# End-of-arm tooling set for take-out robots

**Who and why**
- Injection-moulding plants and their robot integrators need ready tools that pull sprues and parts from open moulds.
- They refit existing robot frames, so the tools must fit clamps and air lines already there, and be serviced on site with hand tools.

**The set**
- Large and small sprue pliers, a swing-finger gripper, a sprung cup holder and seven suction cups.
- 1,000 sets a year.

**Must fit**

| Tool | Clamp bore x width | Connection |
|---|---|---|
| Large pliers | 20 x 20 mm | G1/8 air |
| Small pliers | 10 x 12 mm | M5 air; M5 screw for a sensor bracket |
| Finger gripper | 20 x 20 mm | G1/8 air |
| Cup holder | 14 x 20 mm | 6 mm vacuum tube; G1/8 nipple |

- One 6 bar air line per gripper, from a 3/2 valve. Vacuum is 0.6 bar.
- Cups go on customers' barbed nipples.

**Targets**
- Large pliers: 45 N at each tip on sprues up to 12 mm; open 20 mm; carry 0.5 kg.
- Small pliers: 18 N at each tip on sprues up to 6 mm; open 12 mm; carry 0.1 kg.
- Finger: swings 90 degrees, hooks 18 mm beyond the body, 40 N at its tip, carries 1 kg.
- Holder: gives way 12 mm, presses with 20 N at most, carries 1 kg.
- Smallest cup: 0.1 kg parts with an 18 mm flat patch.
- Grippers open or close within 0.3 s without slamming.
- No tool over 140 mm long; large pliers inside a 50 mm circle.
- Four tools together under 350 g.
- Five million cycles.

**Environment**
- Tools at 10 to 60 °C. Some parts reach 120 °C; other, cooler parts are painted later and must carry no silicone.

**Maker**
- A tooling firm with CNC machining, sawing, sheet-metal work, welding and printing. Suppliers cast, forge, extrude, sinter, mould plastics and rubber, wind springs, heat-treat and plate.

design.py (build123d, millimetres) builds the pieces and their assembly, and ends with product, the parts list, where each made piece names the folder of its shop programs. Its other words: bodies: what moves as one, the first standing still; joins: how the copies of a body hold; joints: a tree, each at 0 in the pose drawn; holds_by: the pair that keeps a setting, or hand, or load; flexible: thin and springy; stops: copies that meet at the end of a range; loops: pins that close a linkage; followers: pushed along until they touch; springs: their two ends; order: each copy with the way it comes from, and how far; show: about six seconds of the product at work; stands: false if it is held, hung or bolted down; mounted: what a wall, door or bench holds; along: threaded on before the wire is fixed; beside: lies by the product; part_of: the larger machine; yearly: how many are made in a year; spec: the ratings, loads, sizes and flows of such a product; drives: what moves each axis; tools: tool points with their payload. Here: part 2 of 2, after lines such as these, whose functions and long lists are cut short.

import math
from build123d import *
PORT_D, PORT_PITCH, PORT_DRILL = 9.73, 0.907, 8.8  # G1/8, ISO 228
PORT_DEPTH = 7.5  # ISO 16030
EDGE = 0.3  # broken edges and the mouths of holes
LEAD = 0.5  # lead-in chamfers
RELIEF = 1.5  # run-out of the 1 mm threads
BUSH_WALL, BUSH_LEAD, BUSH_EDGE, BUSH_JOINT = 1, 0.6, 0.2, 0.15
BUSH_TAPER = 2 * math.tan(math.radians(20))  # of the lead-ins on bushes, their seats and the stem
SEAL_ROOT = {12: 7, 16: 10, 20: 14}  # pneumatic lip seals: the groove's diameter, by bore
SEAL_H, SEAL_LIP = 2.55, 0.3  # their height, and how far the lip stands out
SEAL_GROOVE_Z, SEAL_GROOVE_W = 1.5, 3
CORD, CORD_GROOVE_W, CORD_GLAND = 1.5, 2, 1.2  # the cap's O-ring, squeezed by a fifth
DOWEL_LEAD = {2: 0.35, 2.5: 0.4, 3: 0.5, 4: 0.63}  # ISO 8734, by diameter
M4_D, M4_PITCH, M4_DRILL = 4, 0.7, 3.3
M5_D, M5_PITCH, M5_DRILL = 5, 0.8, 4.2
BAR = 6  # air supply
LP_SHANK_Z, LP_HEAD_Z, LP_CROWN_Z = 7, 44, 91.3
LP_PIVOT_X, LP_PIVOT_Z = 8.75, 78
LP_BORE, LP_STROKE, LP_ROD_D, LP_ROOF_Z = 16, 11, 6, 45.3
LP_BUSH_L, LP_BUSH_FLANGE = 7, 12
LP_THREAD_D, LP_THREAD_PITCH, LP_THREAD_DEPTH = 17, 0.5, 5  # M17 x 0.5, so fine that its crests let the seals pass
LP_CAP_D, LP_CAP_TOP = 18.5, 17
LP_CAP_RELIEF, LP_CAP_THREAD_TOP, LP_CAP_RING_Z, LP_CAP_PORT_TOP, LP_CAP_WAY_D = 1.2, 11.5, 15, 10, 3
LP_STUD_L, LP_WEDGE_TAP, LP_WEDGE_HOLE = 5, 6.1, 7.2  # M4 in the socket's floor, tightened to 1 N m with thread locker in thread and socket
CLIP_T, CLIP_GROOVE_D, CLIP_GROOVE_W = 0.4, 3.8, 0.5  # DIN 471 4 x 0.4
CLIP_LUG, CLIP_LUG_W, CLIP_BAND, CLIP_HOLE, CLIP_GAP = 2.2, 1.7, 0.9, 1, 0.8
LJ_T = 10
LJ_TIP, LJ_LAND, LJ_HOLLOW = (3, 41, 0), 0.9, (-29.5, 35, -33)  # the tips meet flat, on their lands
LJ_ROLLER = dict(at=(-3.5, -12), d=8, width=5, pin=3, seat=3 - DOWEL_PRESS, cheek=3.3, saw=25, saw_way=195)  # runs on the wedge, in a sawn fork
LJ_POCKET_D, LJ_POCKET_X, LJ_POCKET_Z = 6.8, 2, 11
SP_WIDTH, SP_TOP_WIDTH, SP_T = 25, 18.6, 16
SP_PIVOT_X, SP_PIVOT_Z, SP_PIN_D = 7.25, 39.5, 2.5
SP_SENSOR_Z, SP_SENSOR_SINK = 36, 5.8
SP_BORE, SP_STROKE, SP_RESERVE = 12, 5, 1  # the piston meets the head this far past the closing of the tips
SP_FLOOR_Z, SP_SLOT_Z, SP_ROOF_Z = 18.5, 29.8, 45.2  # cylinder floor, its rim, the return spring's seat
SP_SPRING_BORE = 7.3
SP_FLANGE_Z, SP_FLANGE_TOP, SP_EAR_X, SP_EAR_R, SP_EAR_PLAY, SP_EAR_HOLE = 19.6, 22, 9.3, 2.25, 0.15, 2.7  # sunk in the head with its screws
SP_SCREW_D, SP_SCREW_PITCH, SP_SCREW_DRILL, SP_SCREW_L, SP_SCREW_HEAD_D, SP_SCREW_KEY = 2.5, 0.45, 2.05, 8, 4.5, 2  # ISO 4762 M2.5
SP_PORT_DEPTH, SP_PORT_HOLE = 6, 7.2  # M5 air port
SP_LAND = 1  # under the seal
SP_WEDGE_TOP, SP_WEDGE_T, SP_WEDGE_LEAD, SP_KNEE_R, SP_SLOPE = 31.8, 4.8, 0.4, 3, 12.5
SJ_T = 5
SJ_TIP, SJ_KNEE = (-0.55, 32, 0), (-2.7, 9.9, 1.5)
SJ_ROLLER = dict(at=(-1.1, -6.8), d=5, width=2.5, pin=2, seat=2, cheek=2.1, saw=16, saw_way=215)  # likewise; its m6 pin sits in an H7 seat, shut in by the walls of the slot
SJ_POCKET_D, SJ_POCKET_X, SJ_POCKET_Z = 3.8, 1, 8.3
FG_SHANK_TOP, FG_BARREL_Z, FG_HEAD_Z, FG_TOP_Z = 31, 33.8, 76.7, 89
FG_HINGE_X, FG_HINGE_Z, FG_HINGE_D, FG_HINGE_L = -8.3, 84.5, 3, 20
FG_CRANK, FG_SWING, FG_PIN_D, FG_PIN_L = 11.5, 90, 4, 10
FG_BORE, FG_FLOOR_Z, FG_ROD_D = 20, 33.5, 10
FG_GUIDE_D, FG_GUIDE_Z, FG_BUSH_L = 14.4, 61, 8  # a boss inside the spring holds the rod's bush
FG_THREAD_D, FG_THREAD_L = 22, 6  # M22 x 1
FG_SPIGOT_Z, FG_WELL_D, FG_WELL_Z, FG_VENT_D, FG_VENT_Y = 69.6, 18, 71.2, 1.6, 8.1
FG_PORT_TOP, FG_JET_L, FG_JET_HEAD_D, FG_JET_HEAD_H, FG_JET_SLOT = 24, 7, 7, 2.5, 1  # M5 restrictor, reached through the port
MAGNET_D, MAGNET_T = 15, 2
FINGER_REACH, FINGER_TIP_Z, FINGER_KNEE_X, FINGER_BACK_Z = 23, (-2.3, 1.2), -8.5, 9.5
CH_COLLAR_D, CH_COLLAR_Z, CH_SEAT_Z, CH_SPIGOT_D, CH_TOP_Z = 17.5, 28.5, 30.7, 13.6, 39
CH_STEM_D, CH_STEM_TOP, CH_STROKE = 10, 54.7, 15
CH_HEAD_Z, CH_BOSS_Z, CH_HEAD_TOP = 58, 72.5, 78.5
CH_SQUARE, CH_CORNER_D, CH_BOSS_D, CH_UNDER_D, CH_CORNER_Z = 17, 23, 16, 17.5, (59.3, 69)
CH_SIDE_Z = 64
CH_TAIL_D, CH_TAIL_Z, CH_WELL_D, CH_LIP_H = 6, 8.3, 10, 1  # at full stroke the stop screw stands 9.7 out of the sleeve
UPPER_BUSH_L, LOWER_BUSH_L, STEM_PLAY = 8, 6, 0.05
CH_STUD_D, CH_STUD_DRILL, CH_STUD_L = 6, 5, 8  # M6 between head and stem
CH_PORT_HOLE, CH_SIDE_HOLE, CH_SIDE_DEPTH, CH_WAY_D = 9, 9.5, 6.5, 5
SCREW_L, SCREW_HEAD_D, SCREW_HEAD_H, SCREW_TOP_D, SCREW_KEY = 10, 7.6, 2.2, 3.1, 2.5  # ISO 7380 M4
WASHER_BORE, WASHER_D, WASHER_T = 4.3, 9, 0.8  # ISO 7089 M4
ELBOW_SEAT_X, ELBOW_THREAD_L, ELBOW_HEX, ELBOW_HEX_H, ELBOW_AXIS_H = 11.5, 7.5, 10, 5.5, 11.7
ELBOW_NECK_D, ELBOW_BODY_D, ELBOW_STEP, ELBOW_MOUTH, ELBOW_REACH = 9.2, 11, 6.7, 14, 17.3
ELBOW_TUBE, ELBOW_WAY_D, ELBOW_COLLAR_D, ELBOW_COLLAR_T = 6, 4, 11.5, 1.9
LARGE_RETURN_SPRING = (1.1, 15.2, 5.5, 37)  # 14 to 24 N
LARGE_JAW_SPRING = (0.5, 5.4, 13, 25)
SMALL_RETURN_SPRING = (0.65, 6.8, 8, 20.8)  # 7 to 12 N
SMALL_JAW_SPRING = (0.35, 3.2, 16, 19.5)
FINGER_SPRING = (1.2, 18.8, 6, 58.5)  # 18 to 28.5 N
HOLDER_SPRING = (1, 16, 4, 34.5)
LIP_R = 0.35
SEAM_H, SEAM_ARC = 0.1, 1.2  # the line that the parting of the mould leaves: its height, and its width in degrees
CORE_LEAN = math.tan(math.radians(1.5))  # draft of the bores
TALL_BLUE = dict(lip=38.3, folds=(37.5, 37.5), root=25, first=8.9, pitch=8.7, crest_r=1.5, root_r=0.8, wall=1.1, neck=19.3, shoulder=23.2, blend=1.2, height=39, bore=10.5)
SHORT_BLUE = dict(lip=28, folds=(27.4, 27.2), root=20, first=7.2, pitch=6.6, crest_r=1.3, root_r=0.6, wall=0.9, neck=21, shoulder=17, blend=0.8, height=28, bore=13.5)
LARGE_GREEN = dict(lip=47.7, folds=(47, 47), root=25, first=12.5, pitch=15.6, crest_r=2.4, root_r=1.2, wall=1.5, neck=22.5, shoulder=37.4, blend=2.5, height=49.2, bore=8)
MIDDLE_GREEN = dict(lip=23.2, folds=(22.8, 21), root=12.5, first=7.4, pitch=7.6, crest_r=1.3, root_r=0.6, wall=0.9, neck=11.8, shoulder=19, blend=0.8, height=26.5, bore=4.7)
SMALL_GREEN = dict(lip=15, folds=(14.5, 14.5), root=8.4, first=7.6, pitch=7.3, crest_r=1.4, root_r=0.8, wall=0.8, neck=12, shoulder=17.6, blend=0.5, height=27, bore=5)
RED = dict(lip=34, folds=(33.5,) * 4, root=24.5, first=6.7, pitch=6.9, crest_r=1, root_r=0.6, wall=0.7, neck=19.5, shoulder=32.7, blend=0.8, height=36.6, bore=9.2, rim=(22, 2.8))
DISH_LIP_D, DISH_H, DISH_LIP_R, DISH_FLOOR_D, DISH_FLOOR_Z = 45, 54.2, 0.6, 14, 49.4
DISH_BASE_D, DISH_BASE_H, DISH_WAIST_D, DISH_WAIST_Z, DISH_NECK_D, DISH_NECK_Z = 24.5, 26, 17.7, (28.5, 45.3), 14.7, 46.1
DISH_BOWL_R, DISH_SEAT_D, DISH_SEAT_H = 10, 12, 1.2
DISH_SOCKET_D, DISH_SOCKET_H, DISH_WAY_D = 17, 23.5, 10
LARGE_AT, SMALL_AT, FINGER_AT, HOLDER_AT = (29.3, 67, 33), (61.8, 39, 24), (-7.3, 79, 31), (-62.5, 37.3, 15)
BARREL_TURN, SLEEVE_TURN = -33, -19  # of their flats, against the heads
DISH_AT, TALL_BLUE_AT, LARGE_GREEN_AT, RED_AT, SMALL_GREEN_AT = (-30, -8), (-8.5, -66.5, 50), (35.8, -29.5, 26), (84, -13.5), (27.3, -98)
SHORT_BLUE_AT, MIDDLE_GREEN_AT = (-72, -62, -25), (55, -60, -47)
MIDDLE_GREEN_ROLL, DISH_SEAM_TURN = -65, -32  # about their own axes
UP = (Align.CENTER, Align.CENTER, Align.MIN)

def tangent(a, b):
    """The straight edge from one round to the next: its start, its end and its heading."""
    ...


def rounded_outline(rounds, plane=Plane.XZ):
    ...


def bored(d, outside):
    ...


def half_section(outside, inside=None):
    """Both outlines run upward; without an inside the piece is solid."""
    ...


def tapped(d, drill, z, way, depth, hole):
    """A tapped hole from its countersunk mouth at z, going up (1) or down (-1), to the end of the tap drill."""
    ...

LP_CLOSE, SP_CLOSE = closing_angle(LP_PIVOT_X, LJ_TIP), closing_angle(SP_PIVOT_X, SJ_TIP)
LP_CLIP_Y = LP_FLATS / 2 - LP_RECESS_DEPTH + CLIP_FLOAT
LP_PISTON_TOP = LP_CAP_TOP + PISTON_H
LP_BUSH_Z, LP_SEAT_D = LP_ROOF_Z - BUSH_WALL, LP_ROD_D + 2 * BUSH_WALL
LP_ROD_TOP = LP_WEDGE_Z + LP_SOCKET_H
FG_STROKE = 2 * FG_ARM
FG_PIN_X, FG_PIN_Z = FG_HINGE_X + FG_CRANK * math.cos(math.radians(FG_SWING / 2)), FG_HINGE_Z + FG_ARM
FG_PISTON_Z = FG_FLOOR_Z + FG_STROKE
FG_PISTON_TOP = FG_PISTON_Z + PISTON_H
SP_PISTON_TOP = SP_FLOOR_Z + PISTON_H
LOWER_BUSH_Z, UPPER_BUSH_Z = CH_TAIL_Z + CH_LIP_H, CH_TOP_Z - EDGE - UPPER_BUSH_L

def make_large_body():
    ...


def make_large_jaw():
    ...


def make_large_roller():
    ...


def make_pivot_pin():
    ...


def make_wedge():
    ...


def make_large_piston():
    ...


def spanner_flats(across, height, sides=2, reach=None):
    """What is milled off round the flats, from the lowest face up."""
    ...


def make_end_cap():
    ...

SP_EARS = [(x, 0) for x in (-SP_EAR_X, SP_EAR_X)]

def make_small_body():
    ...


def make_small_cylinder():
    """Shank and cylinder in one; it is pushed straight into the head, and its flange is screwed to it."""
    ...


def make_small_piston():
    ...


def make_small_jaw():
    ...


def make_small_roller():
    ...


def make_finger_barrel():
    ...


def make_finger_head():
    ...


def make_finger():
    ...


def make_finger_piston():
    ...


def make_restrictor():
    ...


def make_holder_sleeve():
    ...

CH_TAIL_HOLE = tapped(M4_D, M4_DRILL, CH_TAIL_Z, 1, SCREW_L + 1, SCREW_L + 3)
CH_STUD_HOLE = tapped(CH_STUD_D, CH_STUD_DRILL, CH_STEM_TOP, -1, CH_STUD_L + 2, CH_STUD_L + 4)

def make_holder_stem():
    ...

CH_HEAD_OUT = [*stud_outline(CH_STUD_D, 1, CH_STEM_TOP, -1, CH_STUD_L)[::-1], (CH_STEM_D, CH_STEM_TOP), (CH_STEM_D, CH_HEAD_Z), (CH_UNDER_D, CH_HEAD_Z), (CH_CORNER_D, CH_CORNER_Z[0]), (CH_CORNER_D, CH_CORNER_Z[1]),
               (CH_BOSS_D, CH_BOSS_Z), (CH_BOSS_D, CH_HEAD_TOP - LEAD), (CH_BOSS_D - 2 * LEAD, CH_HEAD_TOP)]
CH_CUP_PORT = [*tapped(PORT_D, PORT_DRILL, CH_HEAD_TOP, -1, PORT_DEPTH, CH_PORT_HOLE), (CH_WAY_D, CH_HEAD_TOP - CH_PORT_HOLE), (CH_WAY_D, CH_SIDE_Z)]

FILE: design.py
def make_holder_head():
    side_port = tapped(PORT_D, PORT_DRILL, -CH_SQUARE / 2, 1, CH_SIDE_DEPTH, CH_SIDE_HOLE)
    with BuildPart() as head:
        revolve(half_section(CH_HEAD_OUT), axis=Axis.Z)
        Box(CH_SQUARE, CH_SQUARE, CH_HEAD_TOP, align=UP, mode=Mode.INTERSECT)
        revolve(half_section(CH_CUP_PORT[::-1]), axis=Axis.Z, mode=Mode.SUBTRACT)  # G1/8 for the cup's nipple
        revolve(Pos(0, 0, CH_SIDE_Z) * Rot(0, 90, 0) * half_section(side_port), axis=Axis((0, 0, CH_SIDE_Z), (1, 0, 0)), mode=Mode.SUBTRACT)
    return head.part


# ================================================================ suction cups
def bellows_rounds(cup):
    """The outside of a bellows from the lip up: lip, a root and a crest for each fold, the blend into the neck."""
    rounds = [(cup["lip"] / 2 - LIP_R, LIP_R, LIP_R)]
    for k, fold in enumerate(cup["folds"]):
        z = cup["first"] + k * cup["pitch"]
        below = cup["pitch"] / 2 if k else min(cup["pitch"], cup["first"]) / 2
        rounds += [(cup["root"] / 2 + cup["root_r"], z - below, -cup["root_r"]), (fold / 2 - cup["crest_r"], z, cup["crest_r"])]
    return rounds + [(cup["neck"] / 2 + cup["blend"], cup["shoulder"], -cup["blend"])]


def bellows_outline(cup):
    outside = bellows_rounds(cup)
    blend, *folds = [(x, z, cup["wall"] - r) for x, z, r in outside[:0:-1]]
    (x, z), _, heading = tangent(blend, folds[0])
    bore, top = cup["bore"] / 2, cup["height"] - LEAD
    narrow = bore - (top - cup["shoulder"]) * CORE_LEAN
    throat = (narrow, z + (narrow - x) * math.tan(heading), 0)  # the nipple's barb catches behind this edge
    rim = [(cup["neck"] / 2 - LEAD, top, LEAD)]
    if "rim" in cup:
        d, thick = cup["rim"]
        rim = [(d / 2 - LEAD, top - thick + 2 * LEAD, LEAD), (d / 2 - LEAD, top, LEAD)]
    return [*outside, *rim, (bore + LEAD, top, LEAD), throat, *folds]


def dish_outline():
    base, waist, neck, socket, way = DISH_BASE_D / 2, DISH_WAIST_D / 2, DISH_NECK_D / 2, DISH_SOCKET_D / 2, DISH_WAY_D / 2
    floor, seat_z = DISH_FLOOR_D / 2, DISH_FLOOR_Z - DISH_SEAT_H
    stem = [(socket + LEAD, LEAD, LEAD), (base - 1, 1, 1), (base - LEAD, DISH_BASE_H, LEAD), (waist + LEAD, DISH_WAIST_Z[0] + LEAD, -LEAD), (waist - LEAD, DISH_WAIST_Z[1] - LEAD, LEAD),
            (neck + LEAD, DISH_NECK_Z, -LEAD)]
    dish = [(DISH_LIP_D / 2 - DISH_LIP_R, DISH_H - DISH_LIP_R, DISH_LIP_R), (floor + 0.5, DISH_FLOOR_Z + DISH_BOWL_R, -DISH_BOWL_R), (floor, DISH_FLOOR_Z - LEAD, LEAD), (DISH_SEAT_D / 2, seat_z, 0)]
    bore = [(way - (seat_z - DISH_SOCKET_H) * CORE_LEAN + LEAD, seat_z - LEAD, LEAD), (way + LEAD, DISH_SOCKET_H + 3, LEAD), (socket - DISH_SOCKET_H * CORE_LEAN - 1, DISH_SOCKET_H - 1, -1)]
    return stem + dish + bore


def seam_line(rounds, turn):
    """A narrow band along an open run of rounds, in the plane where the mould parts."""
    straights = [tangent(a, b) for a, b in zip(rounds, rounds[1:])]
    with BuildSketch(Plane.YZ.rotated((0, 0, turn - SEAM_ARC / 2))) as band:
        with BuildLine():
            for start, end, _ in straights:
                Line(start, end)
            for (_, end, heading), (start, _, _) in zip(straights, straights[1:]):
                TangentArc(end, start, tangent=(math.cos(heading), math.sin(heading)))
        trace(line_width=2 * SEAM_H)
        mirror(about=Plane.YZ)
    return band.sketch


def make_cup(outline, seam=None, turn=0):
    """seam: the rounds along which the mould's parting line stands out."""
    with BuildPart() as cup:
        revolve(rounded_outline(outline), axis=Axis.Z)
        if seam:
            revolve(seam_line(seam, turn), Axis.Z, SEAM_ARC)
    return cup.part


def make_seamed_bellows(cup):
    outline = bellows_outline(cup)
    return make_cup(outline, outline[: len(bellows_rounds(cup)) + 1])


def make_dish_cup():
    return make_cup(dish_outline(), dish_outline()[1:7], DISH_SEAM_TURN)


def make_tall_blue_cup():
    return make_seamed_bellows(TALL_BLUE)


def make_short_blue_cup():
    return make_cup(bellows_outline(SHORT_BLUE))


def make_large_green_cup():
    return make_seamed_bellows(LARGE_GREEN)


def make_middle_green_cup():
    return make_seamed_bellows(MIDDLE_GREEN)


def make_small_green_cup():
    return make_cup(bellows_outline(SMALL_GREEN))


def make_red_cup():
    return make_cup(bellows_outline(RED))


# ================================================================ springs
SPRING_LENGTH = {
    LARGE_RETURN_SPRING: LP_ROOF_Z - LP_PISTON_TOP,
    LARGE_JAW_SPRING: 2 * (LP_PIVOT_X + LJ_POCKET_X),
    SMALL_RETURN_SPRING: SP_ROOF_Z - SP_WEDGE_TOP,
    SMALL_JAW_SPRING: 2 * (SP_PIVOT_X + SJ_POCKET_X),
    FINGER_SPRING: FG_SPIGOT_Z - FG_PISTON_TOP,
    HOLDER_SPRING: CH_HEAD_Z - CH_SEAT_Z,
}


def make_ring(bore, outer, length, edge=0):
    with BuildPart() as ring:
        with BuildSketch():
            Circle(outer / 2)
            Circle(bore / 2, mode=Mode.SUBTRACT)
        extrude(amount=length)
        if edge:
            chamfer(ring.edges().filter_by(GeomType.CIRCLE).group_by(SortBy.RADIUS)[-1], edge)
    return ring.part


def make_spring(spring):
    wire, outer = spring[:2]
    return make_ring(outer - 2 * wire, outer, SPRING_LENGTH[spring])


def make_large_return_spring():
    return make_spring(LARGE_RETURN_SPRING)


def make_large_jaw_spring():
    return make_spring(LARGE_JAW_SPRING)


def make_small_return_spring():
    return make_spring(SMALL_RETURN_SPRING)


def make_small_jaw_spring():
    return make_spring(SMALL_JAW_SPRING)


def make_finger_spring():
    return make_spring(FINGER_SPRING)


def make_holder_spring():
    return make_spring(HOLDER_SPRING)


# ================================================================ bought parts
def make_lip_seal(bore):
    """Heel on z = 0, lips toward the air below; the outer lip is drawn free, into the bore."""
    inner, outer = SEAL_ROOT[bore] / 2, bore / 2
    with BuildPart() as seal:
        with BuildSketch(Plane.XZ):
            Polygon((inner, 0), (inner, -1), (inner - SEAL_LIP / 2, 0.3 - SEAL_H), (inner + 0.8, -SEAL_H), ((inner + outer) / 2, -1.2), (outer - 0.7, -SEAL_H), (outer + SEAL_LIP, 0.3 - SEAL_H), (outer - 0.2, 0), align=None)
        revolve(axis=Axis.Z)
    return seal.part


def make_o_ring(bore):
    with BuildPart() as ring:
        Torus((bore + CORD) / 2, CORD / 2)
    return ring.part


def make_dowel(d, length):
    """ISO 8734: the 15 degree lead goes in first, the rounded end is struck."""
    lead = DOWEL_LEAD[d]
    with BuildPart() as pin:
        with Locations((0, 0, lead)):
            Cylinder(d / 2, length - lead, align=UP)
        fillet(pin.edges().sort_by(Axis.Z)[-1], 0.08 * d)
        Cone(d / 2 - lead * math.tan(math.radians(15)), d / 2, lead, align=UP)
    return pin.part


def make_bush(bore, length, flange=None):
    """ISO 3547; a flange is at the lower end."""
    d = bore + 2 * BUSH_WALL
    foot = [(flange, 0), (flange, BUSH_WALL), (d, BUSH_WALL)] if flange else [(d - BUSH_LEAD * BUSH_TAPER, 0), (d, BUSH_LEAD)]
    inside = [(bore + 2 * BUSH_EDGE, 0), (bore, BUSH_EDGE), (bore, length - BUSH_EDGE), (bore + 2 * BUSH_EDGE, length)]
    with BuildPart() as bush:
        revolve(half_section([*foot, (d, length - BUSH_LEAD), (d - BUSH_LEAD * BUSH_TAPER, length)], inside), axis=Axis.Z)
        Box(BUSH_JOINT, d, length, align=(Align.CENTER, Align.MAX, Align.MIN), mode=Mode.SUBTRACT)
    return bush.part


def make_circlip():
    inner, across = CLIP_GROOVE_D / 2, (CLIP_GAP + CLIP_LUG_W) / 2
    with BuildPart() as ring:
        with BuildSketch() as flat:
            with Locations((0, 0.2 * CLIP_BAND)):  # the ring thins toward its lugs
                Circle(inner + 0.8 * CLIP_BAND)
            with Locations((-across, -0.6 * inner), (across, -0.6 * inner)):
                Rectangle(CLIP_LUG_W, inner + CLIP_LUG, align=(Align.CENTER, Align.MAX))
            Circle(inner + CLIP_LUG, mode=Mode.INTERSECT)
            Circle(inner, mode=Mode.SUBTRACT)
            Rectangle(CLIP_GAP, inner + 2 * CLIP_LUG, align=(Align.CENTER, Align.MAX), mode=Mode.SUBTRACT)
            fillet(flat.vertices(), 0.15 * CLIP_BAND)
            down = math.sqrt((inner + CLIP_LUG - CLIP_HOLE) ** 2 - across**2)
            with Locations((-across, -down), (across, -down)):
                Circle(CLIP_HOLE / 2, mode=Mode.SUBTRACT)
        extrude(amount=CLIP_T)
    return ring.part


def make_stop_screw():
    with BuildPart() as screw:
        with BuildSketch(Plane.XZ):
            with BuildLine():
                Polyline((SCREW_TOP_D / 2, SCREW_HEAD_H), (0, SCREW_HEAD_H), (0, -SCREW_L), (M4_D / 2 - LEAD, -SCREW_L), (M4_D / 2, LEAD - SCREW_L), (M4_D / 2, 0), (SCREW_HEAD_D / 2, 0), (SCREW_HEAD_D / 2, EDGE))
                RadiusArc((SCREW_HEAD_D / 2, EDGE), (SCREW_TOP_D / 2, SCREW_HEAD_H), -M4_D)
            make_face()
        revolve(axis=Axis.Z)
        with BuildSketch(Plane.XY.offset(SCREW_HEAD_H)):
            RegularPolygon(SCREW_KEY / 2, 6, major_radius=False)
        extrude(amount=-0.6 * SCREW_HEAD_H, mode=Mode.SUBTRACT)
    return screw.part


def make_flange_screw():
    d, head = SP_SCREW_D, SP_SCREW_HEAD_D
    with BuildPart() as screw:
        revolve(half_section([(d - 2 * EDGE, -SP_SCREW_L), (d, EDGE - SP_SCREW_L), (d, 0), (head, 0), (head, 0.9 * d), (0.9 * head, d)]), axis=Axis.Z)
        with BuildSketch(Plane.XY.offset(d)):
            RegularPolygon(SP_SCREW_KEY / 2, 6, major_radius=False)
        extrude(amount=-0.55 * d, mode=Mode.SUBTRACT)
    return screw.part


ELBOW_PIVOT_D, ELBOW_PIVOT_L, ELBOW_SLEEVE_D = 6, 3, 7.6
ELBOW_TUBE_AXIS = Location((0, 0, ELBOW_AXIS_H), (0, 90, 0))


def make_elbow_stud():
    corners = ELBOW_HEX / math.cos(math.radians(30))
    outside = [(PORT_D - 1.2, -ELBOW_THREAD_L), (PORT_D, 0.6 - ELBOW_THREAD_L), (PORT_D, 0), (ELBOW_HEX, 0), (corners + 0.2, LEAD), (corners + 0.2, ELBOW_HEX_H - LEAD), (ELBOW_HEX - 0.2, ELBOW_HEX_H),
               (ELBOW_PIVOT_D, ELBOW_HEX_H), (ELBOW_PIVOT_D, ELBOW_HEX_H + ELBOW_PIVOT_L)]
    with BuildPart() as stud:
        revolve(half_section(outside, bored(ELBOW_WAY_D, outside)), axis=Axis.Z)
        add(spanner_flats(ELBOW_HEX, ELBOW_HEX_H, 6), rotation=(0, 0, 30), mode=Mode.SUBTRACT)
    return stud.part


def make_elbow_body():
    with BuildPart() as body:
        with BuildSketch(Plane.XZ):
            with BuildLine():
                Polyline((0, ELBOW_AXIS_H + ELBOW_NECK_D / 2), (0, ELBOW_HEX_H + 0.05), (ELBOW_NECK_D / 2, ELBOW_HEX_H + 0.05), (ELBOW_NECK_D / 2, ELBOW_AXIS_H))
                RadiusArc((ELBOW_NECK_D / 2, ELBOW_AXIS_H), (0, ELBOW_AXIS_H + ELBOW_NECK_D / 2), -ELBOW_NECK_D / 2)
            make_face()
        revolve(axis=Axis.Z)
        socket = [(ELBOW_NECK_D - 0.1, 0), (ELBOW_NECK_D - 0.1, ELBOW_STEP - LEAD), (ELBOW_BODY_D, ELBOW_STEP), (ELBOW_BODY_D, ELBOW_MOUTH - LEAD), (ELBOW_BODY_D - 2 * LEAD, ELBOW_MOUTH)]
        revolve(ELBOW_TUBE_AXIS * half_section(socket), axis=Axis((0, 0, ELBOW_AXIS_H), (1, 0, 0)))
        with Locations((0, 0, ELBOW_HEX_H)):
            Cylinder(ELBOW_PIVOT_D / 2 + 0.03, ELBOW_PIVOT_L + 0.1, align=UP, mode=Mode.SUBTRACT)
            Cylinder(ELBOW_WAY_D / 2, ELBOW_AXIS_H - ELBOW_HEX_H + ELBOW_WAY_D / 2 + LEAD, align=UP, mode=Mode.SUBTRACT)
        way = [(ELBOW_WAY_D - 0.2, 0), (ELBOW_WAY_D - 0.2, ELBOW_STEP - 2), (ELBOW_TUBE + 0.2, ELBOW_STEP - 2), (ELBOW_TUBE + 0.2, ELBOW_MOUTH - 4), (ELBOW_SLEEVE_D + 1, ELBOW_MOUTH - 4), (ELBOW_SLEEVE_D + 1, ELBOW_MOUTH)]
        revolve(ELBOW_TUBE_AXIS * half_section(way), axis=Axis((0, 0, ELBOW_AXIS_H), (1, 0, 0)), mode=Mode.SUBTRACT)
    return body.part


def make_elbow_guide():
    outside = [(ELBOW_SLEEVE_D + 1, ELBOW_MOUTH - 1.5), (ELBOW_SLEEVE_D + 1, ELBOW_MOUTH), (ELBOW_BODY_D - 1, ELBOW_MOUTH), (ELBOW_BODY_D - 1, ELBOW_MOUTH + 1)]
    with BuildPart() as guide:
        revolve(half_section(outside, bored(ELBOW_SLEEVE_D, outside)), axis=Axis.Z)
    return guide.part


def make_elbow_collar():
    under = ELBOW_REACH - ELBOW_COLLAR_T
    barb = [(ELBOW_SLEEVE_D - 0.4, ELBOW_MOUTH - 3), (ELBOW_SLEEVE_D + 0.7, ELBOW_MOUTH - 1.5), (ELBOW_SLEEVE_D, ELBOW_MOUTH - 1.5)]
    outside = [*barb, (ELBOW_SLEEVE_D, under), (ELBOW_COLLAR_D, under), (ELBOW_COLLAR_D, ELBOW_REACH - LEAD), (ELBOW_COLLAR_D - 2 * LEAD, ELBOW_REACH)]
    with BuildPart() as collar:
        revolve(half_section(outside, bored(ELBOW_TUBE + 0.2, outside)), axis=Axis.Z)
    return collar.part


# ================================================================ places
def standing(x, y, turn=0):
    return Pos(x, y, 0) * Rot(0, 0, turn)


def lying(at, a, b):
    """A cup on its side, resting on two of its rounds."""
    (r, z), _, heading = tangent(a, b)
    return standing(*at) * Pos(0, 0, r * math.sin(heading) - z * math.cos(heading)) * Rot(0, math.degrees(heading), 0)


LARGE, SMALL, GRIPPER, HOLDER = standing(*LARGE_AT), standing(*SMALL_AT), standing(*FINGER_AT), standing(*HOLDER_AT)
SIDES = (Rot(0, 0, 0), Rot(0, 0, 180))  # right, left
ACROSS = Rot(90, 0, 0)  # a pin's z toward the front
LARGE_JAWS, SMALL_JAWS = [LARGE * side * Pos(LP_PIVOT_X, 0, LP_PIVOT_Z) for side in SIDES], [SMALL * side * Pos(SP_PIVOT_X, 0, SP_PIVOT_Z) for side in SIDES]
LARGE_ROLLERS, SMALL_ROLLERS = [jaw * ACROSS * Pos(LJ_ROLLER["at"]) for jaw in LARGE_JAWS], [jaw * ACROSS * Pos(SJ_ROLLER["at"]) for jaw in SMALL_JAWS]
ELBOW = HOLDER * Pos(-ELBOW_SEAT_X, 0, CH_SIDE_Z) * Rot(0, -90, 0) * Rot(0, 0, 180)
SHORT_BLUE_REST = (bellows_rounds(SHORT_BLUE)[-2], (SHORT_BLUE["neck"] / 2 - LEAD, SHORT_BLUE["height"] - LEAD, LEAD))
MIDDLE_GREEN_REST = (bellows_rounds(MIDDLE_GREEN)[-4], bellows_rounds(MIDDLE_GREEN)[-2])

if __name__ == "__main__":
    large_jaw, small_jaw, pivot_pin, circlip = make_large_jaw(), make_small_jaw(), make_pivot_pin(), make_circlip()
    small_dowel, magnet = make_dowel(SP_PIN_D, SP_T), make_ring(FG_ROD_D, MAGNET_D, MAGNET_T, 0.2)
    large_roller, small_roller, flange_screw = make_large_roller(), make_small_roller(), make_flange_screw()
    large_roller_pin, small_roller_pin = make_dowel(LJ_ROLLER["pin"], LJ_T), make_dowel(SJ_ROLLER["pin"], SJ_T)
    assembly = Compound(children=[
        LARGE * make_large_body(),  # Large body-1
        LARGE * Pos(0, 0, LP_BUSH_Z) * make_bush(LP_ROD_D, LP_BUSH_L, LP_BUSH_FLANGE),  # Large rod bush-1
        *[place * large_jaw for place in LARGE_JAWS],  # Large jaw
        *[place * large_roller for place in LARGE_ROLLERS],  # Large roller
        *[place * Pos(0, 0, -LJ_T / 2) * large_roller_pin for place in LARGE_ROLLERS],  # Large roller pin
        *[LARGE * Pos(x, 0, LP_PIVOT_Z) * ACROSS * pivot_pin for x in (LP_PIVOT_X, -LP_PIVOT_X)],  # Pivot pin
        *[LARGE * side * Pos(x, -LP_CLIP_Y, LP_PIVOT_Z) * ACROSS * Rot(0, 0, -90) * circlip for side in SIDES for x in (LP_PIVOT_X, -LP_PIVOT_X)],  # Circlip
        LARGE * Pos(-LP_PIVOT_X - LJ_POCKET_X, 0, LP_PIVOT_Z + LJ_POCKET_Z) * Rot(0, 90, 0) * make_large_jaw_spring(),  # Large jaw spring-1
        LARGE * make_wedge(),  # Wedge-1
        LARGE * make_large_piston(),  # Large piston-1
        LARGE * Pos(0, 0, LP_CAP_TOP + SEAL_GROOVE_Z + SEAL_GROOVE_W) * make_lip_seal(LP_BORE),  # Large piston seal-1
        LARGE * Pos(0, 0, LP_PISTON_TOP) * make_large_return_spring(),  # Large return spring-1
        LARGE * make_end_cap(),  # End cap-1
        LARGE * Pos(0, 0, LP_CAP_RING_Z) * make_o_ring(LP_BORE - 2 * CORD),  # Cap O-ring-1
        SMALL * make_small_body(),  # Small body-1
        SMALL * make_small_cylinder(),  # Small cylinder-1
        *[SMALL * Pos(*ear, SP_FLANGE_Z) * Rot(180, 0, 0) * flange_screw for ear in SP_EARS],  # Flange screw
        SMALL * make_small_piston(),  # Small piston-1
        SMALL * Pos(0, 0, SP_FLOOR_Z + SP_LAND + SEAL_GROOVE_W) * make_lip_seal(SP_BORE),  # Small piston seal-1
        SMALL * Pos(0, 0, SP_WEDGE_TOP) * make_small_return_spring(),  # Small return spring-1
        *[place * small_jaw for place in SMALL_JAWS],  # Small jaw
        *[place * small_roller for place in SMALL_ROLLERS],  # Small roller
        *[place * Pos(0, 0, -SJ_T / 2) * small_roller_pin for place in SMALL_ROLLERS],  # Small roller pin
        *[SMALL * Pos(x, SP_T / 2, SP_PIVOT_Z) * ACROSS * small_dowel for x in (SP_PIVOT_X, -SP_PIVOT_X)],  # Jaw dowel
        SMALL * Pos(-SP_PIVOT_X - SJ_POCKET_X, 0, SP_PIVOT_Z + SJ_POCKET_Z) * Rot(0, 90, 0) * make_small_jaw_spring(),  # Small jaw spring-1
        GRIPPER * Rot(0, 0, BARREL_TURN) * make_finger_barrel(),  # Finger barrel-1
        GRIPPER * Pos(0, 0, FG_PORT_TOP) * make_restrictor(),  # Restrictor-1
        GRIPPER * make_finger_piston(),  # Finger piston-1
        GRIPPER * Pos(0, 0, FG_PISTON_Z + SEAL_GROOVE_Z + SEAL_GROOVE_W) * make_lip_seal(FG_BORE),  # Finger piston seal-1
        *[GRIPPER * Pos(0, 0, FG_PISTON_TOP + k * MAGNET_T) * magnet for k in range(2)],  # Ring magnet
        GRIPPER * Pos(0, 0, FG_PISTON_TOP) * make_finger_spring(),  # Finger spring-1
        GRIPPER * make_finger_head(),  # Finger head-1
        GRIPPER * Pos(0, 0, FG_GUIDE_Z) * make_bush(FG_ROD_D, FG_BUSH_L),  # Finger rod bush-1
        GRIPPER * Pos(FG_HINGE_X, 0, FG_HINGE_Z) * make_finger(),  # Finger-1
        GRIPPER * Pos(FG_HINGE_X, FG_HINGE_L / 2, FG_HINGE_Z) * ACROSS * make_dowel(FG_HINGE_D, FG_HINGE_L),  # Hinge pin-1
        GRIPPER * Pos(FG_PIN_X, FG_PIN_L / 2, FG_PIN_Z) * ACROSS * make_dowel(FG_PIN_D, FG_PIN_L),  # Drive pin-1
        HOLDER * Rot(0, 0, SLEEVE_TURN) * make_holder_sleeve(),  # Holder sleeve-1
        HOLDER * Pos(0, 0, UPPER_BUSH_Z) * make_bush(CH_STEM_D, UPPER_BUSH_L),  # Upper bush-1
        HOLDER * Pos(0, 0, LOWER_BUSH_Z) * make_bush(CH_TAIL_D, LOWER_BUSH_L),  # Lower bush-1
        HOLDER * make_holder_stem(),  # Holder stem-1
        HOLDER * make_holder_head(),  # Holder head-1
        HOLDER * Pos(0, 0, CH_SEAT_Z) * make_holder_spring(),  # Holder spring-1
        HOLDER * Pos(0, 0, CH_TAIL_Z - WASHER_T) * make_ring(WASHER_BORE, WASHER_D, WASHER_T),  # Stop washer-1
        HOLDER * Pos(0, 0, CH_TAIL_Z - WASHER_T) * Rot(180, 0, 0) * make_stop_screw(),  # Stop screw-1
        ELBOW * make_elbow_stud(),  # Elbow stud-1
        ELBOW * make_elbow_body(),  # Elbow body-1
        ELBOW * ELBOW_TUBE_AXIS * make_elbow_guide(),  # Elbow guide-1
        ELBOW * ELBOW_TUBE_AXIS * make_elbow_collar(),  # Elbow collar-1
        standing(*DISH_AT) * make_dish_cup(),  # Dish cup-1
        standing(*TALL_BLUE_AT) * make_tall_blue_cup(),  # Tall blue cup-1
        lying(SHORT_BLUE_AT, *SHORT_BLUE_REST) * make_short_blue_cup(),  # Short blue cup-1
        standing(*LARGE_GREEN_AT) * make_large_green_cup(),  # Large green cup-1
        lying(MIDDLE_GREEN_AT, *MIDDLE_GREEN_REST) * Rot(0, 0, MIDDLE_GREEN_ROLL) * make_middle_green_cup(),  # Middle green cup-1
        standing(*SMALL_GREEN_AT) * Pos(0, 0, SMALL_GREEN["height"]) * Rot(180, 0, 0) * make_small_green_cup(),  # Small green cup-1
        standing(*RED_AT) * make_red_cup(),  # Red cup-1
    ])


# ================================================================ the product
def at(tool, x, y, z):
    return list((tool * Pos(x, y, z)).position)


def way(tool, x, y, z):
    return list((tool * Pos(x, y, z)).position - tool.position)


def thread(male, d, pitch, start, end):
    start, end = [[0, 0, p] if isinstance(p, (int, float)) else list(p) for p in (start, end)]
    return {"male": male, "d": d, "pitch": pitch, "from": start, "to": end}


def made(name, material, finish, *threads):
    return {name: {"folder": name.lower().replace(" ", "_"), "material": material, "finish": finish, **({"threads": list(threads)} if threads else {})}}


def dowel(d, length, grams):
    return {"bought": f"hardened dowel pin {d} m6 x {length}, steel, ISO 8734", "material": "hardened steel, 60 HRC", "finish": "ground steel", "grams": grams}


def bush(bore, length, grams, kind="wrapped composite bush"):
    return {"bought": f"{kind} {bore} x {bore + 2 * BUSH_WALL} x {length}", "material": "mild steel strip with sintered bronze and PTFE lining", "finish": "tin-plated steel", "grams": grams}


def jaw_group(size, k, place):
    """A jaw with its roller, put together on the bench with a shim in the fork."""
    return {"group": f"{size.lower()} jaw {k}", "steps": [{"put": [f"{size} jaw-{k}"]}, {"put": [f"{size} roller-{k}"], "from": way(place, -1, 0, 0), "travel": 10},
                                                          {"put": [f"{size} roller pin-{k}"], "from": way(place, 0, -1, 0), "travel": 12}]}


def thrust(bore):
    return round(BAR * 0.1 * math.pi * bore**2 / 4)


ALLOY, HARD_ALLOY = "aluminium 6061-T6", "aluminium 7075-T6"
GREY, BLACK, BRIGHT = "#8f8774 anodised aluminium", "#26242a anodised aluminium", "aluminium"
ELBOW_NAME = "compact push-in elbow R1/8, 6 mm tube, swivelling, 10 bar and vacuum"
CUPS = ["Dish cup-1", "Tall blue cup-1", "Short blue cup-1", "Large green cup-1", "Middle green cup-1", "Small green cup-1", "Red cup-1"]
LOCKED = [("Wedge-1", "Large piston-1"), ("End cap-1", "Large body-1"), ("Flange screw-1", "Small body-1"), ("Flange screw-2", "Small body-1"), ("Finger head-1", "Finger barrel-1"),
          ("Restrictor-1", "Finger barrel-1"), ("Holder head-1", "Holder stem-1"), ("Stop screw-1", "Holder stem-1")]
ABOVE, BELOW = [0, 0, 1], [0, 0, -1]
LARGE_TIP = at(LARGE, LP_PIVOT_X + LJ_TIP[0], 0, LP_PIVOT_Z + LJ_TIP[1])
SMALL_TIP = at(SMALL, SP_PIVOT_X + SJ_TIP[0], 0, SP_PIVOT_Z + SJ_TIP[1])
FINGER_TIP = at(GRIPPER, FG_HINGE_X - FINGER_REACH, 0, FG_HINGE_Z + FINGER_TIP_Z[0])
LARGE_GRIP, SMALL_GRIP, FINGER_GRIP = 45, 18, 40  # N at a tip: the pliers on sprues up to 12 and 6 mm, the finger closed
ROLLERS = [(f"{size.lower()} {side}", f"{size} roller-{k + 1}", places[k]) for size, places in (("Large", LARGE_ROLLERS), ("Small", SMALL_ROLLERS)) for k, side in enumerate(("right", "left"))]

# Supply: filtered air at 6 bar enters each gripper through the port in its shank, from one 3/2 valve on the robot with a non-return valve ahead of it;
# vacuum reaches the holder through its elbow. Air closes a gripper and its springs open it. The tools have no electrics.
# Lubrication: PTFE grease, NLGI 2, goes on at assembly: on bores, seals and the small piston's tail, on pivot and roller pins,
# on the wedges' flanks and in the finger's cross slot. The holder's bushes run dry.
product = {
    "name": "End-of-arm tooling set: sprue pliers, finger gripper, cup holder and suction cups",

    "yearly": 1000,
    "pieces": {
        **made("Large body", ALLOY, GREY, thread(False, LP_THREAD_D, LP_THREAD_PITCH, LP_SHANK_Z, LP_SHANK_Z + LP_THREAD_DEPTH)),
        **made("Large jaw", HARD_ALLOY, GREY),
        **made("Large roller", "bearing steel 100Cr6", "ground steel"),
        **made("Pivot pin", "stainless steel 420", "stainless steel"),
        **made("Wedge", "alloy steel 42CrMo4", "steel", thread(False, M4_D, M4_PITCH, LP_ROD_TOP, LP_ROD_TOP + LP_WEDGE_TAP)),
        **made("Large piston", HARD_ALLOY, BRIGHT, thread(True, M4_D, M4_PITCH, LP_ROD_TOP + 1.5 * M4_PITCH, LP_ROD_TOP + LP_STUD_L)),
        **made("End cap", ALLOY, GREY, thread(True, LP_THREAD_D, LP_THREAD_PITCH, LP_SHANK_Z + LP_CAP_RELIEF, LP_CAP_THREAD_TOP), thread(False, PORT_D, PORT_PITCH, 0, PORT_DEPTH)),
        **made("Large return spring", "spring steel", "steel"),
        **made("Large jaw spring", "spring steel", "steel"),
        **made("Small body", ALLOY, BLACK, *[thread(False, SP_SCREW_D, SP_SCREW_PITCH, (*ear, SP_FLANGE_TOP), (*ear, SP_SLOT_Z)) for ear in SP_EARS],
               thread(False, M5_D, M5_PITCH, (0, -SP_T / 2, SP_SENSOR_Z), (0, -SP_SPRING_BORE / 2, SP_SENSOR_Z))),
        **made("Small cylinder", HARD_ALLOY, BLACK, thread(False, M5_D, M5_PITCH, 0, SP_PORT_DEPTH)),
        **made("Small piston", "alloy steel 42CrMo4", "steel"),
        **made("Small return spring", "spring steel", "steel"),
        **made("Small jaw", HARD_ALLOY, BLACK),
        **made("Small roller", "bearing steel 100Cr6", "ground steel"),
        **made("Small jaw spring", "spring steel", "steel"),
        **made("Finger barrel", ALLOY, BRIGHT, thread(False, FG_THREAD_D, 1, FG_HEAD_Z, FG_HEAD_Z - FG_THREAD_L - RELIEF), thread(False, PORT_D, PORT_PITCH, 0, PORT_DEPTH),
               thread(False, M5_D, M5_PITCH, FG_PORT_TOP, FG_FLOOR_Z)),
        **made("Finger head", ALLOY, BRIGHT, thread(True, FG_THREAD_D, 1, FG_HEAD_Z - RELIEF, FG_HEAD_Z - FG_THREAD_L)),
        **made("Finger", HARD_ALLOY, BLACK),
        **made("Finger piston", HARD_ALLOY, BLACK),
        **made("Restrictor", "brass C360", "brass", thread(True, M5_D, M5_PITCH, 1.5 * M5_PITCH, FG_JET_L)),
        **made("Finger spring", "spring steel", "steel"),
        **made("Holder sleeve", ALLOY, BLACK),
        **made("Holder stem", "free-cutting steel 11SMnPb30", "blackened steel", thread(False, M4_D, M4_PITCH, CH_TAIL_Z, CH_TAIL_HOLE[2][1]), thread(False, CH_STUD_D, 1, CH_STEM_TOP, CH_STUD_HOLE[2][1])),
        **made("Holder head", ALLOY, BRIGHT, thread(True, CH_STUD_D, 1, CH_STEM_TOP - RELIEF, CH_STEM_TOP - CH_STUD_L), thread(False, PORT_D, PORT_PITCH, CH_HEAD_TOP, CH_HEAD_TOP - PORT_DEPTH),
               thread(False, PORT_D, PORT_PITCH, (-CH_SQUARE / 2, 0, CH_SIDE_Z), (CH_SIDE_DEPTH - CH_SQUARE / 2, 0, CH_SIDE_Z))),
        **made("Holder spring", "stainless steel 304", "stainless steel"),
        **made("Dish cup", "TPU", "#0a46dc translucent plastic"),
        **made("Tall blue cup", "TPU", "#0a8fe6 translucent plastic"),
        **made("Short blue cup", "TPU", "#0a8fe6 translucent plastic"),
        **made("Large green cup", "silicone", "#55b82d rubber"),
        **made("Middle green cup", "silicone", "#55b82d rubber"),
        **made("Small green cup", "silicone", "#55b82d rubber"),
        **made("Red cup", "silicone", "#fa2410 rubber"),
        "Circlip": {"bought": "shaft circlip DIN 471 4 x 0.4, groove 3.8 x 0.5", "material": "spring steel", "finish": "zinc steel", "grams": 0.043, "flexible": True},
        "Large piston seal": {"bought": "pneumatic piston lip seal 16 x 10 x 2.55, NBR", "material": "rubber NBR", "finish": "black rubber", "grams": 0.3},
        "Small piston seal": {"bought": "pneumatic piston lip seal 12 x 7 x 2.55, NBR", "material": "rubber NBR", "finish": "black rubber", "grams": 0.18},
        "Finger piston seal": {"bought": "pneumatic piston lip seal 20 x 14 x 2.55, NBR", "material": "rubber NBR", "finish": "black rubber", "grams": 0.4},
        "Cap O-ring": {"bought": "ORING 13x1.5", "material": "rubber NBR"},
        "Jaw dowel": dowel(SP_PIN_D, SP_T, 0.62),
        "Large roller pin": dowel(LJ_ROLLER["pin"], LJ_T, 0.55),
        "Small roller pin": dowel(SJ_ROLLER["pin"], SJ_T, 0.12),
        "Hinge pin": dowel(FG_HINGE_D, FG_HINGE_L, 1.11),
        "Drive pin": dowel(FG_PIN_D, FG_PIN_L, 0.99),
        "Ring magnet": {"bought": "ring magnet 15 x 10 x 2, magnetised along, neodymium", "material": "neodymium magnet", "finish": "nickel", "grams": 1.45},
        "Large rod bush": bush(LP_ROD_D, LP_BUSH_L, 1.62, "flanged composite bush"),
        "Finger rod bush": bush(FG_ROD_D, FG_BUSH_L, 2.07),
        "Upper bush": bush(CH_STEM_D, UPPER_BUSH_L, 2.07),
        "Lower bush": bush(CH_TAIL_D, LOWER_BUSH_L, 0.99),
        "Flange screw": {"bought": "ISO4762 M2.5x8"},
        "Stop washer": {"bought": "ISO7089 M4"},
        "Stop screw": {"bought": "ISO7380 M4x10"},
        "Elbow stud": {"bought": ELBOW_NAME, "material": "brass", "finish": "nickel", "grams": 7, "threads": [thread(True, PORT_D, PORT_PITCH, 0, -ELBOW_THREAD_L)]},
        "Elbow body": {"bought": ELBOW_NAME, "material": "pbt", "finish": "black plastic", "grams": 1.5},
        "Elbow guide": {"bought": ELBOW_NAME, "material": "brass", "finish": "nickel", "grams": 0.4},
        "Elbow collar": {"bought": ELBOW_NAME, "material": "pom", "finish": "black plastic", "grams": 0.3},
    },
    "bodies": {
        "frame": ["Large body-1", "Small body-1", "Finger barrel-1", "Holder sleeve-1"],
        "large piston": ["Large piston-1", "Large piston seal-1", "Wedge-1"],
        "large right jaw": ["Large jaw-1", "Large roller pin-1"],
        "large left jaw": ["Large jaw-2", "Large roller pin-2"],
        "small piston": ["Small piston-1", "Small piston seal-1"],
        "small right jaw": ["Small jaw-1", "Small roller pin-1"],
        "small left jaw": ["Small jaw-2", "Small roller pin-2"],
        **{f"{name} roller": [copy] for name, copy, _ in ROLLERS},
        "finger piston": ["Finger piston-1", "Finger piston seal-1", "Ring magnet-1", "Ring magnet-2"],
        "finger": ["Finger-1", "Drive pin-1"],
        "holder stem": ["Holder stem-1", "Holder head-1", "Stop washer-1", "Stop screw-1", "Elbow stud-1"],
        "elbow": ["Elbow body-1", "Elbow guide-1", "Elbow collar-1"],
    },
    "joins": [
        ["Circlip-1", "Pivot pin-1", "snap"], ["Circlip-2", "Pivot pin-2", "snap"], ["Circlip-3", "Pivot pin-2", "snap"], ["Circlip-4", "Pivot pin-1", "snap"],
        ["Jaw dowel-1", "Small body-1", "press"], ["Jaw dowel-2", "Small body-1", "press"],
        ["Large roller pin-1", "Large jaw-1", "press"], ["Large roller pin-2", "Large jaw-2", "press"],
        ["Large rod bush-1", "Large body-1", "press"], ["Finger rod bush-1", "Finger head-1", "press"],
        *[[*pair, "glue"] for pair in LOCKED],  # screwed, with a thread locker that a spanner, key or driver breaks again
        ["Hinge pin-1", "Finger head-1", "press"], ["Drive pin-1", "Finger-1", "press"],
        ["Ring magnet-1", "Finger piston-1", "glue"], ["Ring magnet-2", "Finger piston-1", "glue"],
        ["Upper bush-1", "Holder sleeve-1", "press"], ["Lower bush-1", "Holder sleeve-1", "press"], ["Elbow guide-1", "Elbow body-1", "press"],
    ],
    "joints": [
        {"name": "large piston", "type": "slide", "on": "frame", "moves": "large piston", "at": at(LARGE, 0, 0, LP_HEAD_Z), "axis": ABOVE, "range": [0, LP_STROKE]},
        {"name": "large right jaw", "type": "hinge", "on": "frame", "moves": "large right jaw", "at": at(LARGE, LP_PIVOT_X, 0, LP_PIVOT_Z), "axis": way(LARGE, 0, -1, 0), "range": [0, LP_CLOSE]},
        {"name": "large left jaw", "type": "hinge", "on": "frame", "moves": "large left jaw", "at": at(LARGE, -LP_PIVOT_X, 0, LP_PIVOT_Z), "axis": way(LARGE, 0, 1, 0), "range": [0, LP_CLOSE]},
        {"name": "small piston", "type": "slide", "on": "frame", "moves": "small piston", "at": at(SMALL, 0, 0, SP_PISTON_TOP), "axis": ABOVE, "range": [0, SP_STROKE]},
        {"name": "small right jaw", "type": "hinge", "on": "frame", "moves": "small right jaw", "at": at(SMALL, SP_PIVOT_X, 0, SP_PIVOT_Z), "axis": way(SMALL, 0, -1, 0), "range": [0, SP_CLOSE]},
        {"name": "small left jaw", "type": "hinge", "on": "frame", "moves": "small left jaw", "at": at(SMALL, -SP_PIVOT_X, 0, SP_PIVOT_Z), "axis": way(SMALL, 0, 1, 0), "range": [0, SP_CLOSE]},
        *[{"name": f"{name} roller", "type": "hinge", "on": f"{name} jaw", "moves": f"{name} roller", "at": at(place, 0, 0, 0), "axis": way(place, 0, 0, 1)} for name, _, place in ROLLERS],
        # The finger's 0 is closed, with the air on; without air its spring takes it to the other end
        {"name": "finger piston", "type": "slide", "on": "frame", "moves": "finger piston", "at": at(GRIPPER, 0, 0, FG_PISTON_TOP), "axis": ABOVE, "range": [-FG_STROKE, 0]},
        {"name": "finger", "type": "hinge", "on": "frame", "moves": "finger", "at": at(GRIPPER, FG_HINGE_X, 0, FG_HINGE_Z), "axis": way(GRIPPER, 0, -1, 0), "range": [-FG_SWING, 0]},
        {"name": "holder", "type": "turn-slide", "on": "frame", "moves": "holder stem", "at": at(HOLDER, 0, 0, CH_TOP_Z), "axis": BELOW, "range": {"slide": [0, CH_STROKE]}},
        {"name": "elbow", "type": "hinge", "on": "holder stem", "moves": "elbow", "at": at(ELBOW, 0, 0, ELBOW_HEX_H), "axis": way(ELBOW, 0, 0, 1), "holds_by": ["Elbow stud-1", "Elbow body-1"]},  # by the friction of the seal inside the bought elbow
    ],
    "drives": [  # peak: the air's thrust; rated: what is left of it past the seal and the return spring at full stroke
        {"joint": "large piston", "by": ["Large body-1", "Large piston-1"], "rated": 91, "peak": thrust(LP_BORE), "speed": 250},
        {"joint": "small piston", "by": ["Small cylinder-1", "Small piston-1"], "rated": 51, "peak": thrust(SP_BORE), "speed": 200},
        {"joint": "finger piston", "by": ["Finger barrel-1", "Finger piston-1"], "rated": 147, "peak": thrust(FG_BORE), "speed": 250},
    ],
    "followers": [
        {"joint": "large right jaw", "between": ["Large roller-1", "Wedge-1"], "toward": -1},
        {"joint": "large left jaw", "between": ["Large roller-2", "Wedge-1"], "toward": -1},
        {"joint": "small right jaw", "between": ["Small roller-1", "Small piston-1"], "toward": -1},
        {"joint": "small left jaw", "between": ["Small roller-2", "Small piston-1"], "toward": -1},
    ],
    "loops": [{"between": ["finger piston", "finger"], "type": "slot", "at": at(GRIPPER, FG_PIN_X, 0, FG_PIN_Z), "axis": way(GRIPPER, 0, -1, 0), "along": way(GRIPPER, 1, 0, 0)}],
    "stops": [
        {"joint": "large piston", "at": 0, "between": ["Large piston-1", "End cap-1"]},
        {"joint": "large piston", "at": LP_STROKE, "between": ["Wedge-1", "Large roller-1"]},  # the jaws are shut
        {"joint": "small piston", "at": 0, "between": ["Small piston-1", "Small cylinder-1"]},
        {"joint": "small piston", "at": SP_STROKE, "between": ["Small piston-1", "Small roller-1"]},  # likewise
        {"joint": "finger piston", "at": 0, "between": ["Finger-1", "Finger head-1"]},
        {"joint": "finger piston", "at": -FG_STROKE, "between": ["Finger piston-1", "Finger barrel-1"]},
        {"joint": "holder.slide", "at": 0, "between": ["Stop washer-1", "Holder sleeve-1"]},
        {"joint": "holder.slide", "at": CH_STROKE, "between": ["Holder stem-1", "Holder sleeve-1"]},
    ],
    "springs": [
        {"copy": "Large return spring-1", "from": ["large piston", at(LARGE, 0, 0, LP_PISTON_TOP)], "to": ["frame", at(LARGE, 0, 0, LP_ROOF_Z)]},
        {"copy": "Large jaw spring-1", "from": ["large left jaw", at(LARGE, -LP_PIVOT_X - LJ_POCKET_X, 0, LP_PIVOT_Z + LJ_POCKET_Z)], "to": ["large right jaw", at(LARGE, LP_PIVOT_X + LJ_POCKET_X, 0, LP_PIVOT_Z + LJ_POCKET_Z)]},
        {"copy": "Small return spring-1", "from": ["small piston", at(SMALL, 0, 0, SP_WEDGE_TOP)], "to": ["frame", at(SMALL, 0, 0, SP_ROOF_Z)]},
        {"copy": "Small jaw spring-1", "from": ["small left jaw", at(SMALL, -SP_PIVOT_X - SJ_POCKET_X, 0, SP_PIVOT_Z + SJ_POCKET_Z)], "to": ["small right jaw", at(SMALL, SP_PIVOT_X + SJ_POCKET_X, 0, SP_PIVOT_Z + SJ_POCKET_Z)]},
        {"copy": "Finger spring-1", "from": ["finger piston", at(GRIPPER, 0, 0, FG_PISTON_TOP)], "to": ["frame", at(GRIPPER, 0, 0, FG_SPIGOT_Z)]},
        {"copy": "Holder spring-1", "from": ["frame", at(HOLDER, 0, 0, CH_SEAT_Z)], "to": ["holder stem", at(HOLDER, 0, 0, CH_HEAD_Z)]},
    ],
    "tools": [
        {"on": "Large jaw-1", "at": LARGE_TIP, "payload_kg": 0.5},
        {"on": "Small jaw-1", "at": SMALL_TIP, "payload_kg": 0.1},
        {"on": "Finger-1", "at": FINGER_TIP, "payload_kg": 1},
        {"on": "Holder head-1", "at": at(HOLDER, 0, 0, CH_HEAD_TOP), "payload_kg": 1},
    ],
    "order": [
        {"put": ["Large body-1"]},
        {"put": ["Large rod bush-1"], "from": BELOW, "travel": 46},
        {"put": ["Wedge-1"], "from": ABOVE, "travel": 42},
        {"put": ["Large return spring-1"], "from": BELOW, "travel": 40},
        {"group": "large piston", "steps": [{"put": ["Large piston-1"]}, {"put": ["Large piston seal-1"], "from": BELOW, "travel": 8}]},
        {"put": ["@large piston"], "from": BELOW, "travel": 55},
        {"group": "cap", "steps": [{"put": ["End cap-1"]}, {"put": ["Cap O-ring-1"], "from": ABOVE, "travel": 5}]},
        {"put": ["@cap"], "from": BELOW, "travel": 13},
        jaw_group("Large", 1, LARGE_JAWS[0]),
        {"put": ["@large jaw 1"], "from": ABOVE, "travel": 36},
        {"put": ["Pivot pin-1"], "from": way(LARGE, 0, -1, 0), "travel": 24},
        {"put": ["Large jaw spring-1"], "from": way(LARGE, -1, 0, 0), "travel": 30},
        jaw_group("Large", 2, LARGE_JAWS[1]),
        {"put": ["@large jaw 2"], "from": way(LARGE, -1, 0, 0), "travel": 18},  # over the spring's free end, until its roller meets the wedge
        {"put": ["Pivot pin-2"], "from": way(LARGE, 0, -1, 0), "travel": 24},
        {"put": ["Circlip-1", "Circlip-2"], "from": way(LARGE, 0, -1, 0), "travel": 4},
        {"put": ["Circlip-3", "Circlip-4"], "from": way(LARGE, 0, 1, 0), "travel": 4},
        {"group": "small pliers", "steps": [
            {"put": ["Small body-1"]},
            {"put": ["Small return spring-1"], "from": BELOW, "travel": 30},
            {"group": "cartridge", "steps": [
                {"put": ["Small cylinder-1"]},
                {"group": "small piston", "steps": [{"put": ["Small piston-1"]}, {"put": ["Small piston seal-1"], "from": BELOW, "travel": 16}]},
                {"put": ["@small piston"], "from": ABOVE, "travel": 23}]},  # wedge in line with the ears, through a fitting sleeve that folds the lip in
            {"put": ["@cartridge"], "from": BELOW, "travel": 16},
            {"put": ["Flange screw-1", "Flange screw-2"], "from": BELOW, "travel": 12},
            jaw_group("Small", 1, SMALL_JAWS[0]),
            {"put": ["@small jaw 1"], "from": ABOVE, "travel": 23},
            {"put": ["Jaw dowel-1"], "from": way(SMALL, 0, -1, 0), "travel": 18},
            {"put": ["Small jaw spring-1"], "from": way(SMALL, -1, 0, 0), "travel": 22},
            jaw_group("Small", 2, SMALL_JAWS[1]),
            {"put": ["@small jaw 2"], "from": way(SMALL, -1, 0, 0), "travel": 11},
            {"put": ["Jaw dowel-2"], "from": way(SMALL, 0, -1, 0), "travel": 18}]},
        {"put": ["@small pliers"], "from": ABOVE, "travel": 20},
        {"group": "finger gripper", "steps": [
            {"put": ["Finger barrel-1"]},
            {"group": "finger piston", "steps": [{"put": ["Finger piston-1"]}, {"put": ["Finger piston seal-1"], "from": BELOW, "travel": 8},
                                                 {"put": ["Ring magnet-1"], "from": ABOVE, "travel": 42}, {"put": ["Ring magnet-2"], "from": ABOVE, "travel": 40}]},
            {"put": ["@finger piston"], "from": ABOVE, "travel": 29},
            {"put": ["Finger spring-1"], "from": ABOVE, "travel": 42},
            {"group": "finger head", "steps": [{"put": ["Finger head-1"]}, {"put": ["Finger rod bush-1"], "from": BELOW, "travel": 10}]},
            {"put": ["@finger head"], "from": ABOVE, "travel": 38},
            {"put": ["Finger-1"], "from": way(GRIPPER, -1, 0, 0), "travel": 20},
            {"put": ["Hinge pin-1"], "from": way(GRIPPER, 0, -1, 0), "travel": 23},  # 0.1 shims beside finger and tongue keep ears and clevis open until both pins are pressed
            {"put": ["Drive pin-1"], "from": way(GRIPPER, 0, -1, 0), "travel": 13},  # the barrel stands on a post, which reaches through the port and holds the piston out
            {"put": ["Restrictor-1"], "from": BELOW, "travel": 33}]},
        {"put": ["@finger gripper"], "from": ABOVE, "travel": 20},
        {"group": "holder", "steps": [
            {"put": ["Holder sleeve-1"]},
            {"put": ["Lower bush-1"], "from": ABOVE, "travel": 31},
            {"put": ["Upper bush-1"], "from": ABOVE, "travel": 10},
            {"put": ["Holder spring-1"], "from": ABOVE, "travel": 11},
            {"group": "stem", "steps": [{"put": ["Holder stem-1"]}, {"put": ["Holder head-1"], "from": ABOVE, "travel": 10}]},
            {"put": ["@stem"], "from": ABOVE, "travel": 52},
            {"put": ["Stop washer-1"], "from": BELOW, "travel": 22},
            {"put": ["Stop screw-1"], "from": BELOW, "travel": 31},
            {"put": ["Elbow stud-1", "Elbow body-1", "Elbow guide-1", "Elbow collar-1"], "from": way(HOLDER, -1, 0, 0), "travel": 8}]},
        {"put": ["@holder"], "from": ABOVE, "travel": 20},
        {"put": CUPS, "from": ABOVE, "travel": 20},
    ],
    "show": [
        {"move": {"finger piston": -FG_STROKE}, "seconds": 0.8},
        {"move": {"holder.slide": CH_STROKE}, "seconds": 0.8},
        {"move": {"large piston": LP_STROKE, "small piston": SP_STROKE, "finger piston": 0}, "seconds": 1},
        {"move": {"holder.slide": 0}, "seconds": 0.8},
        {"move": {"large piston": 0, "small piston": 0, "finger piston": -FG_STROKE}, "seconds": 1},
        {"move": {"large piston": LP_STROKE, "small piston": SP_STROKE, "finger piston": 0, "holder.slide": CH_STROKE}, "seconds": 0.9},
        {"move": {"large piston": 0, "small piston": 0, "holder.slide": 0}, "seconds": 0.9},
    ],
    "part_of": "take-out robot of an injection moulding machine",
    "stands": False,
    "mounted": ["End cap-1", "Small cylinder-1", "Finger barrel-1", "Holder sleeve-1"],  # the lowest piece of each tool; a clamp on the robot's frame grips each round its shank
    "beside": CUPS,  # spare cups; each is pushed onto a barbed nipple, which is no part of this set
    "spec": {
        "grams": 295,
        "mates": [["End cap-1", "G1/8"], ["Small cylinder-1", "M5"], ["Small body-1", "M5"], ["Finger barrel-1", "G1/8"], ["Holder head-1", "G1/8"]],
        "work": [
            {"drive": "large piston", "by": "fluid", "out": "large right jaw", "travel": 16, "newtons": LARGE_GRIP * LJ_TIP[1], "rated": thrust(LP_BORE)},
            {"drive": "small piston", "by": "fluid", "out": "small right jaw", "travel": 12, "newtons": SMALL_GRIP * SJ_TIP[1], "rated": thrust(SP_BORE)},
            {"drive": "finger piston", "by": "fluid", "out": "finger", "travel": FG_SWING, "newtons": FINGER_GRIP * FINGER_REACH, "rated": thrust(FG_BORE)},
        ],
        "loads": [
            *[{"in": name, "bar": BAR} for name in ("Large body-1", "Small cylinder-1", "Finger barrel-1")],
            {"on": "Large jaw-1", "newtons": LARGE_GRIP, "way": way(LARGE, 1, 0, 0), "at": LARGE_TIP},
            {"on": "Small jaw-1", "newtons": SMALL_GRIP, "way": way(SMALL, 1, 0, 0), "at": SMALL_TIP},
            {"on": "Finger-1", "newtons": FINGER_GRIP, "way": ABOVE, "at": FINGER_TIP},
        ],
        "flows": [{"of": "air", "bar": 1, "in": at(HOLDER, 0, 0, CH_HEAD_TOP - 1), "out": at(ELBOW * ELBOW_TUBE_AXIS, 0, 0, ELBOW_REACH - 1), "bore": 3}],
    },
}
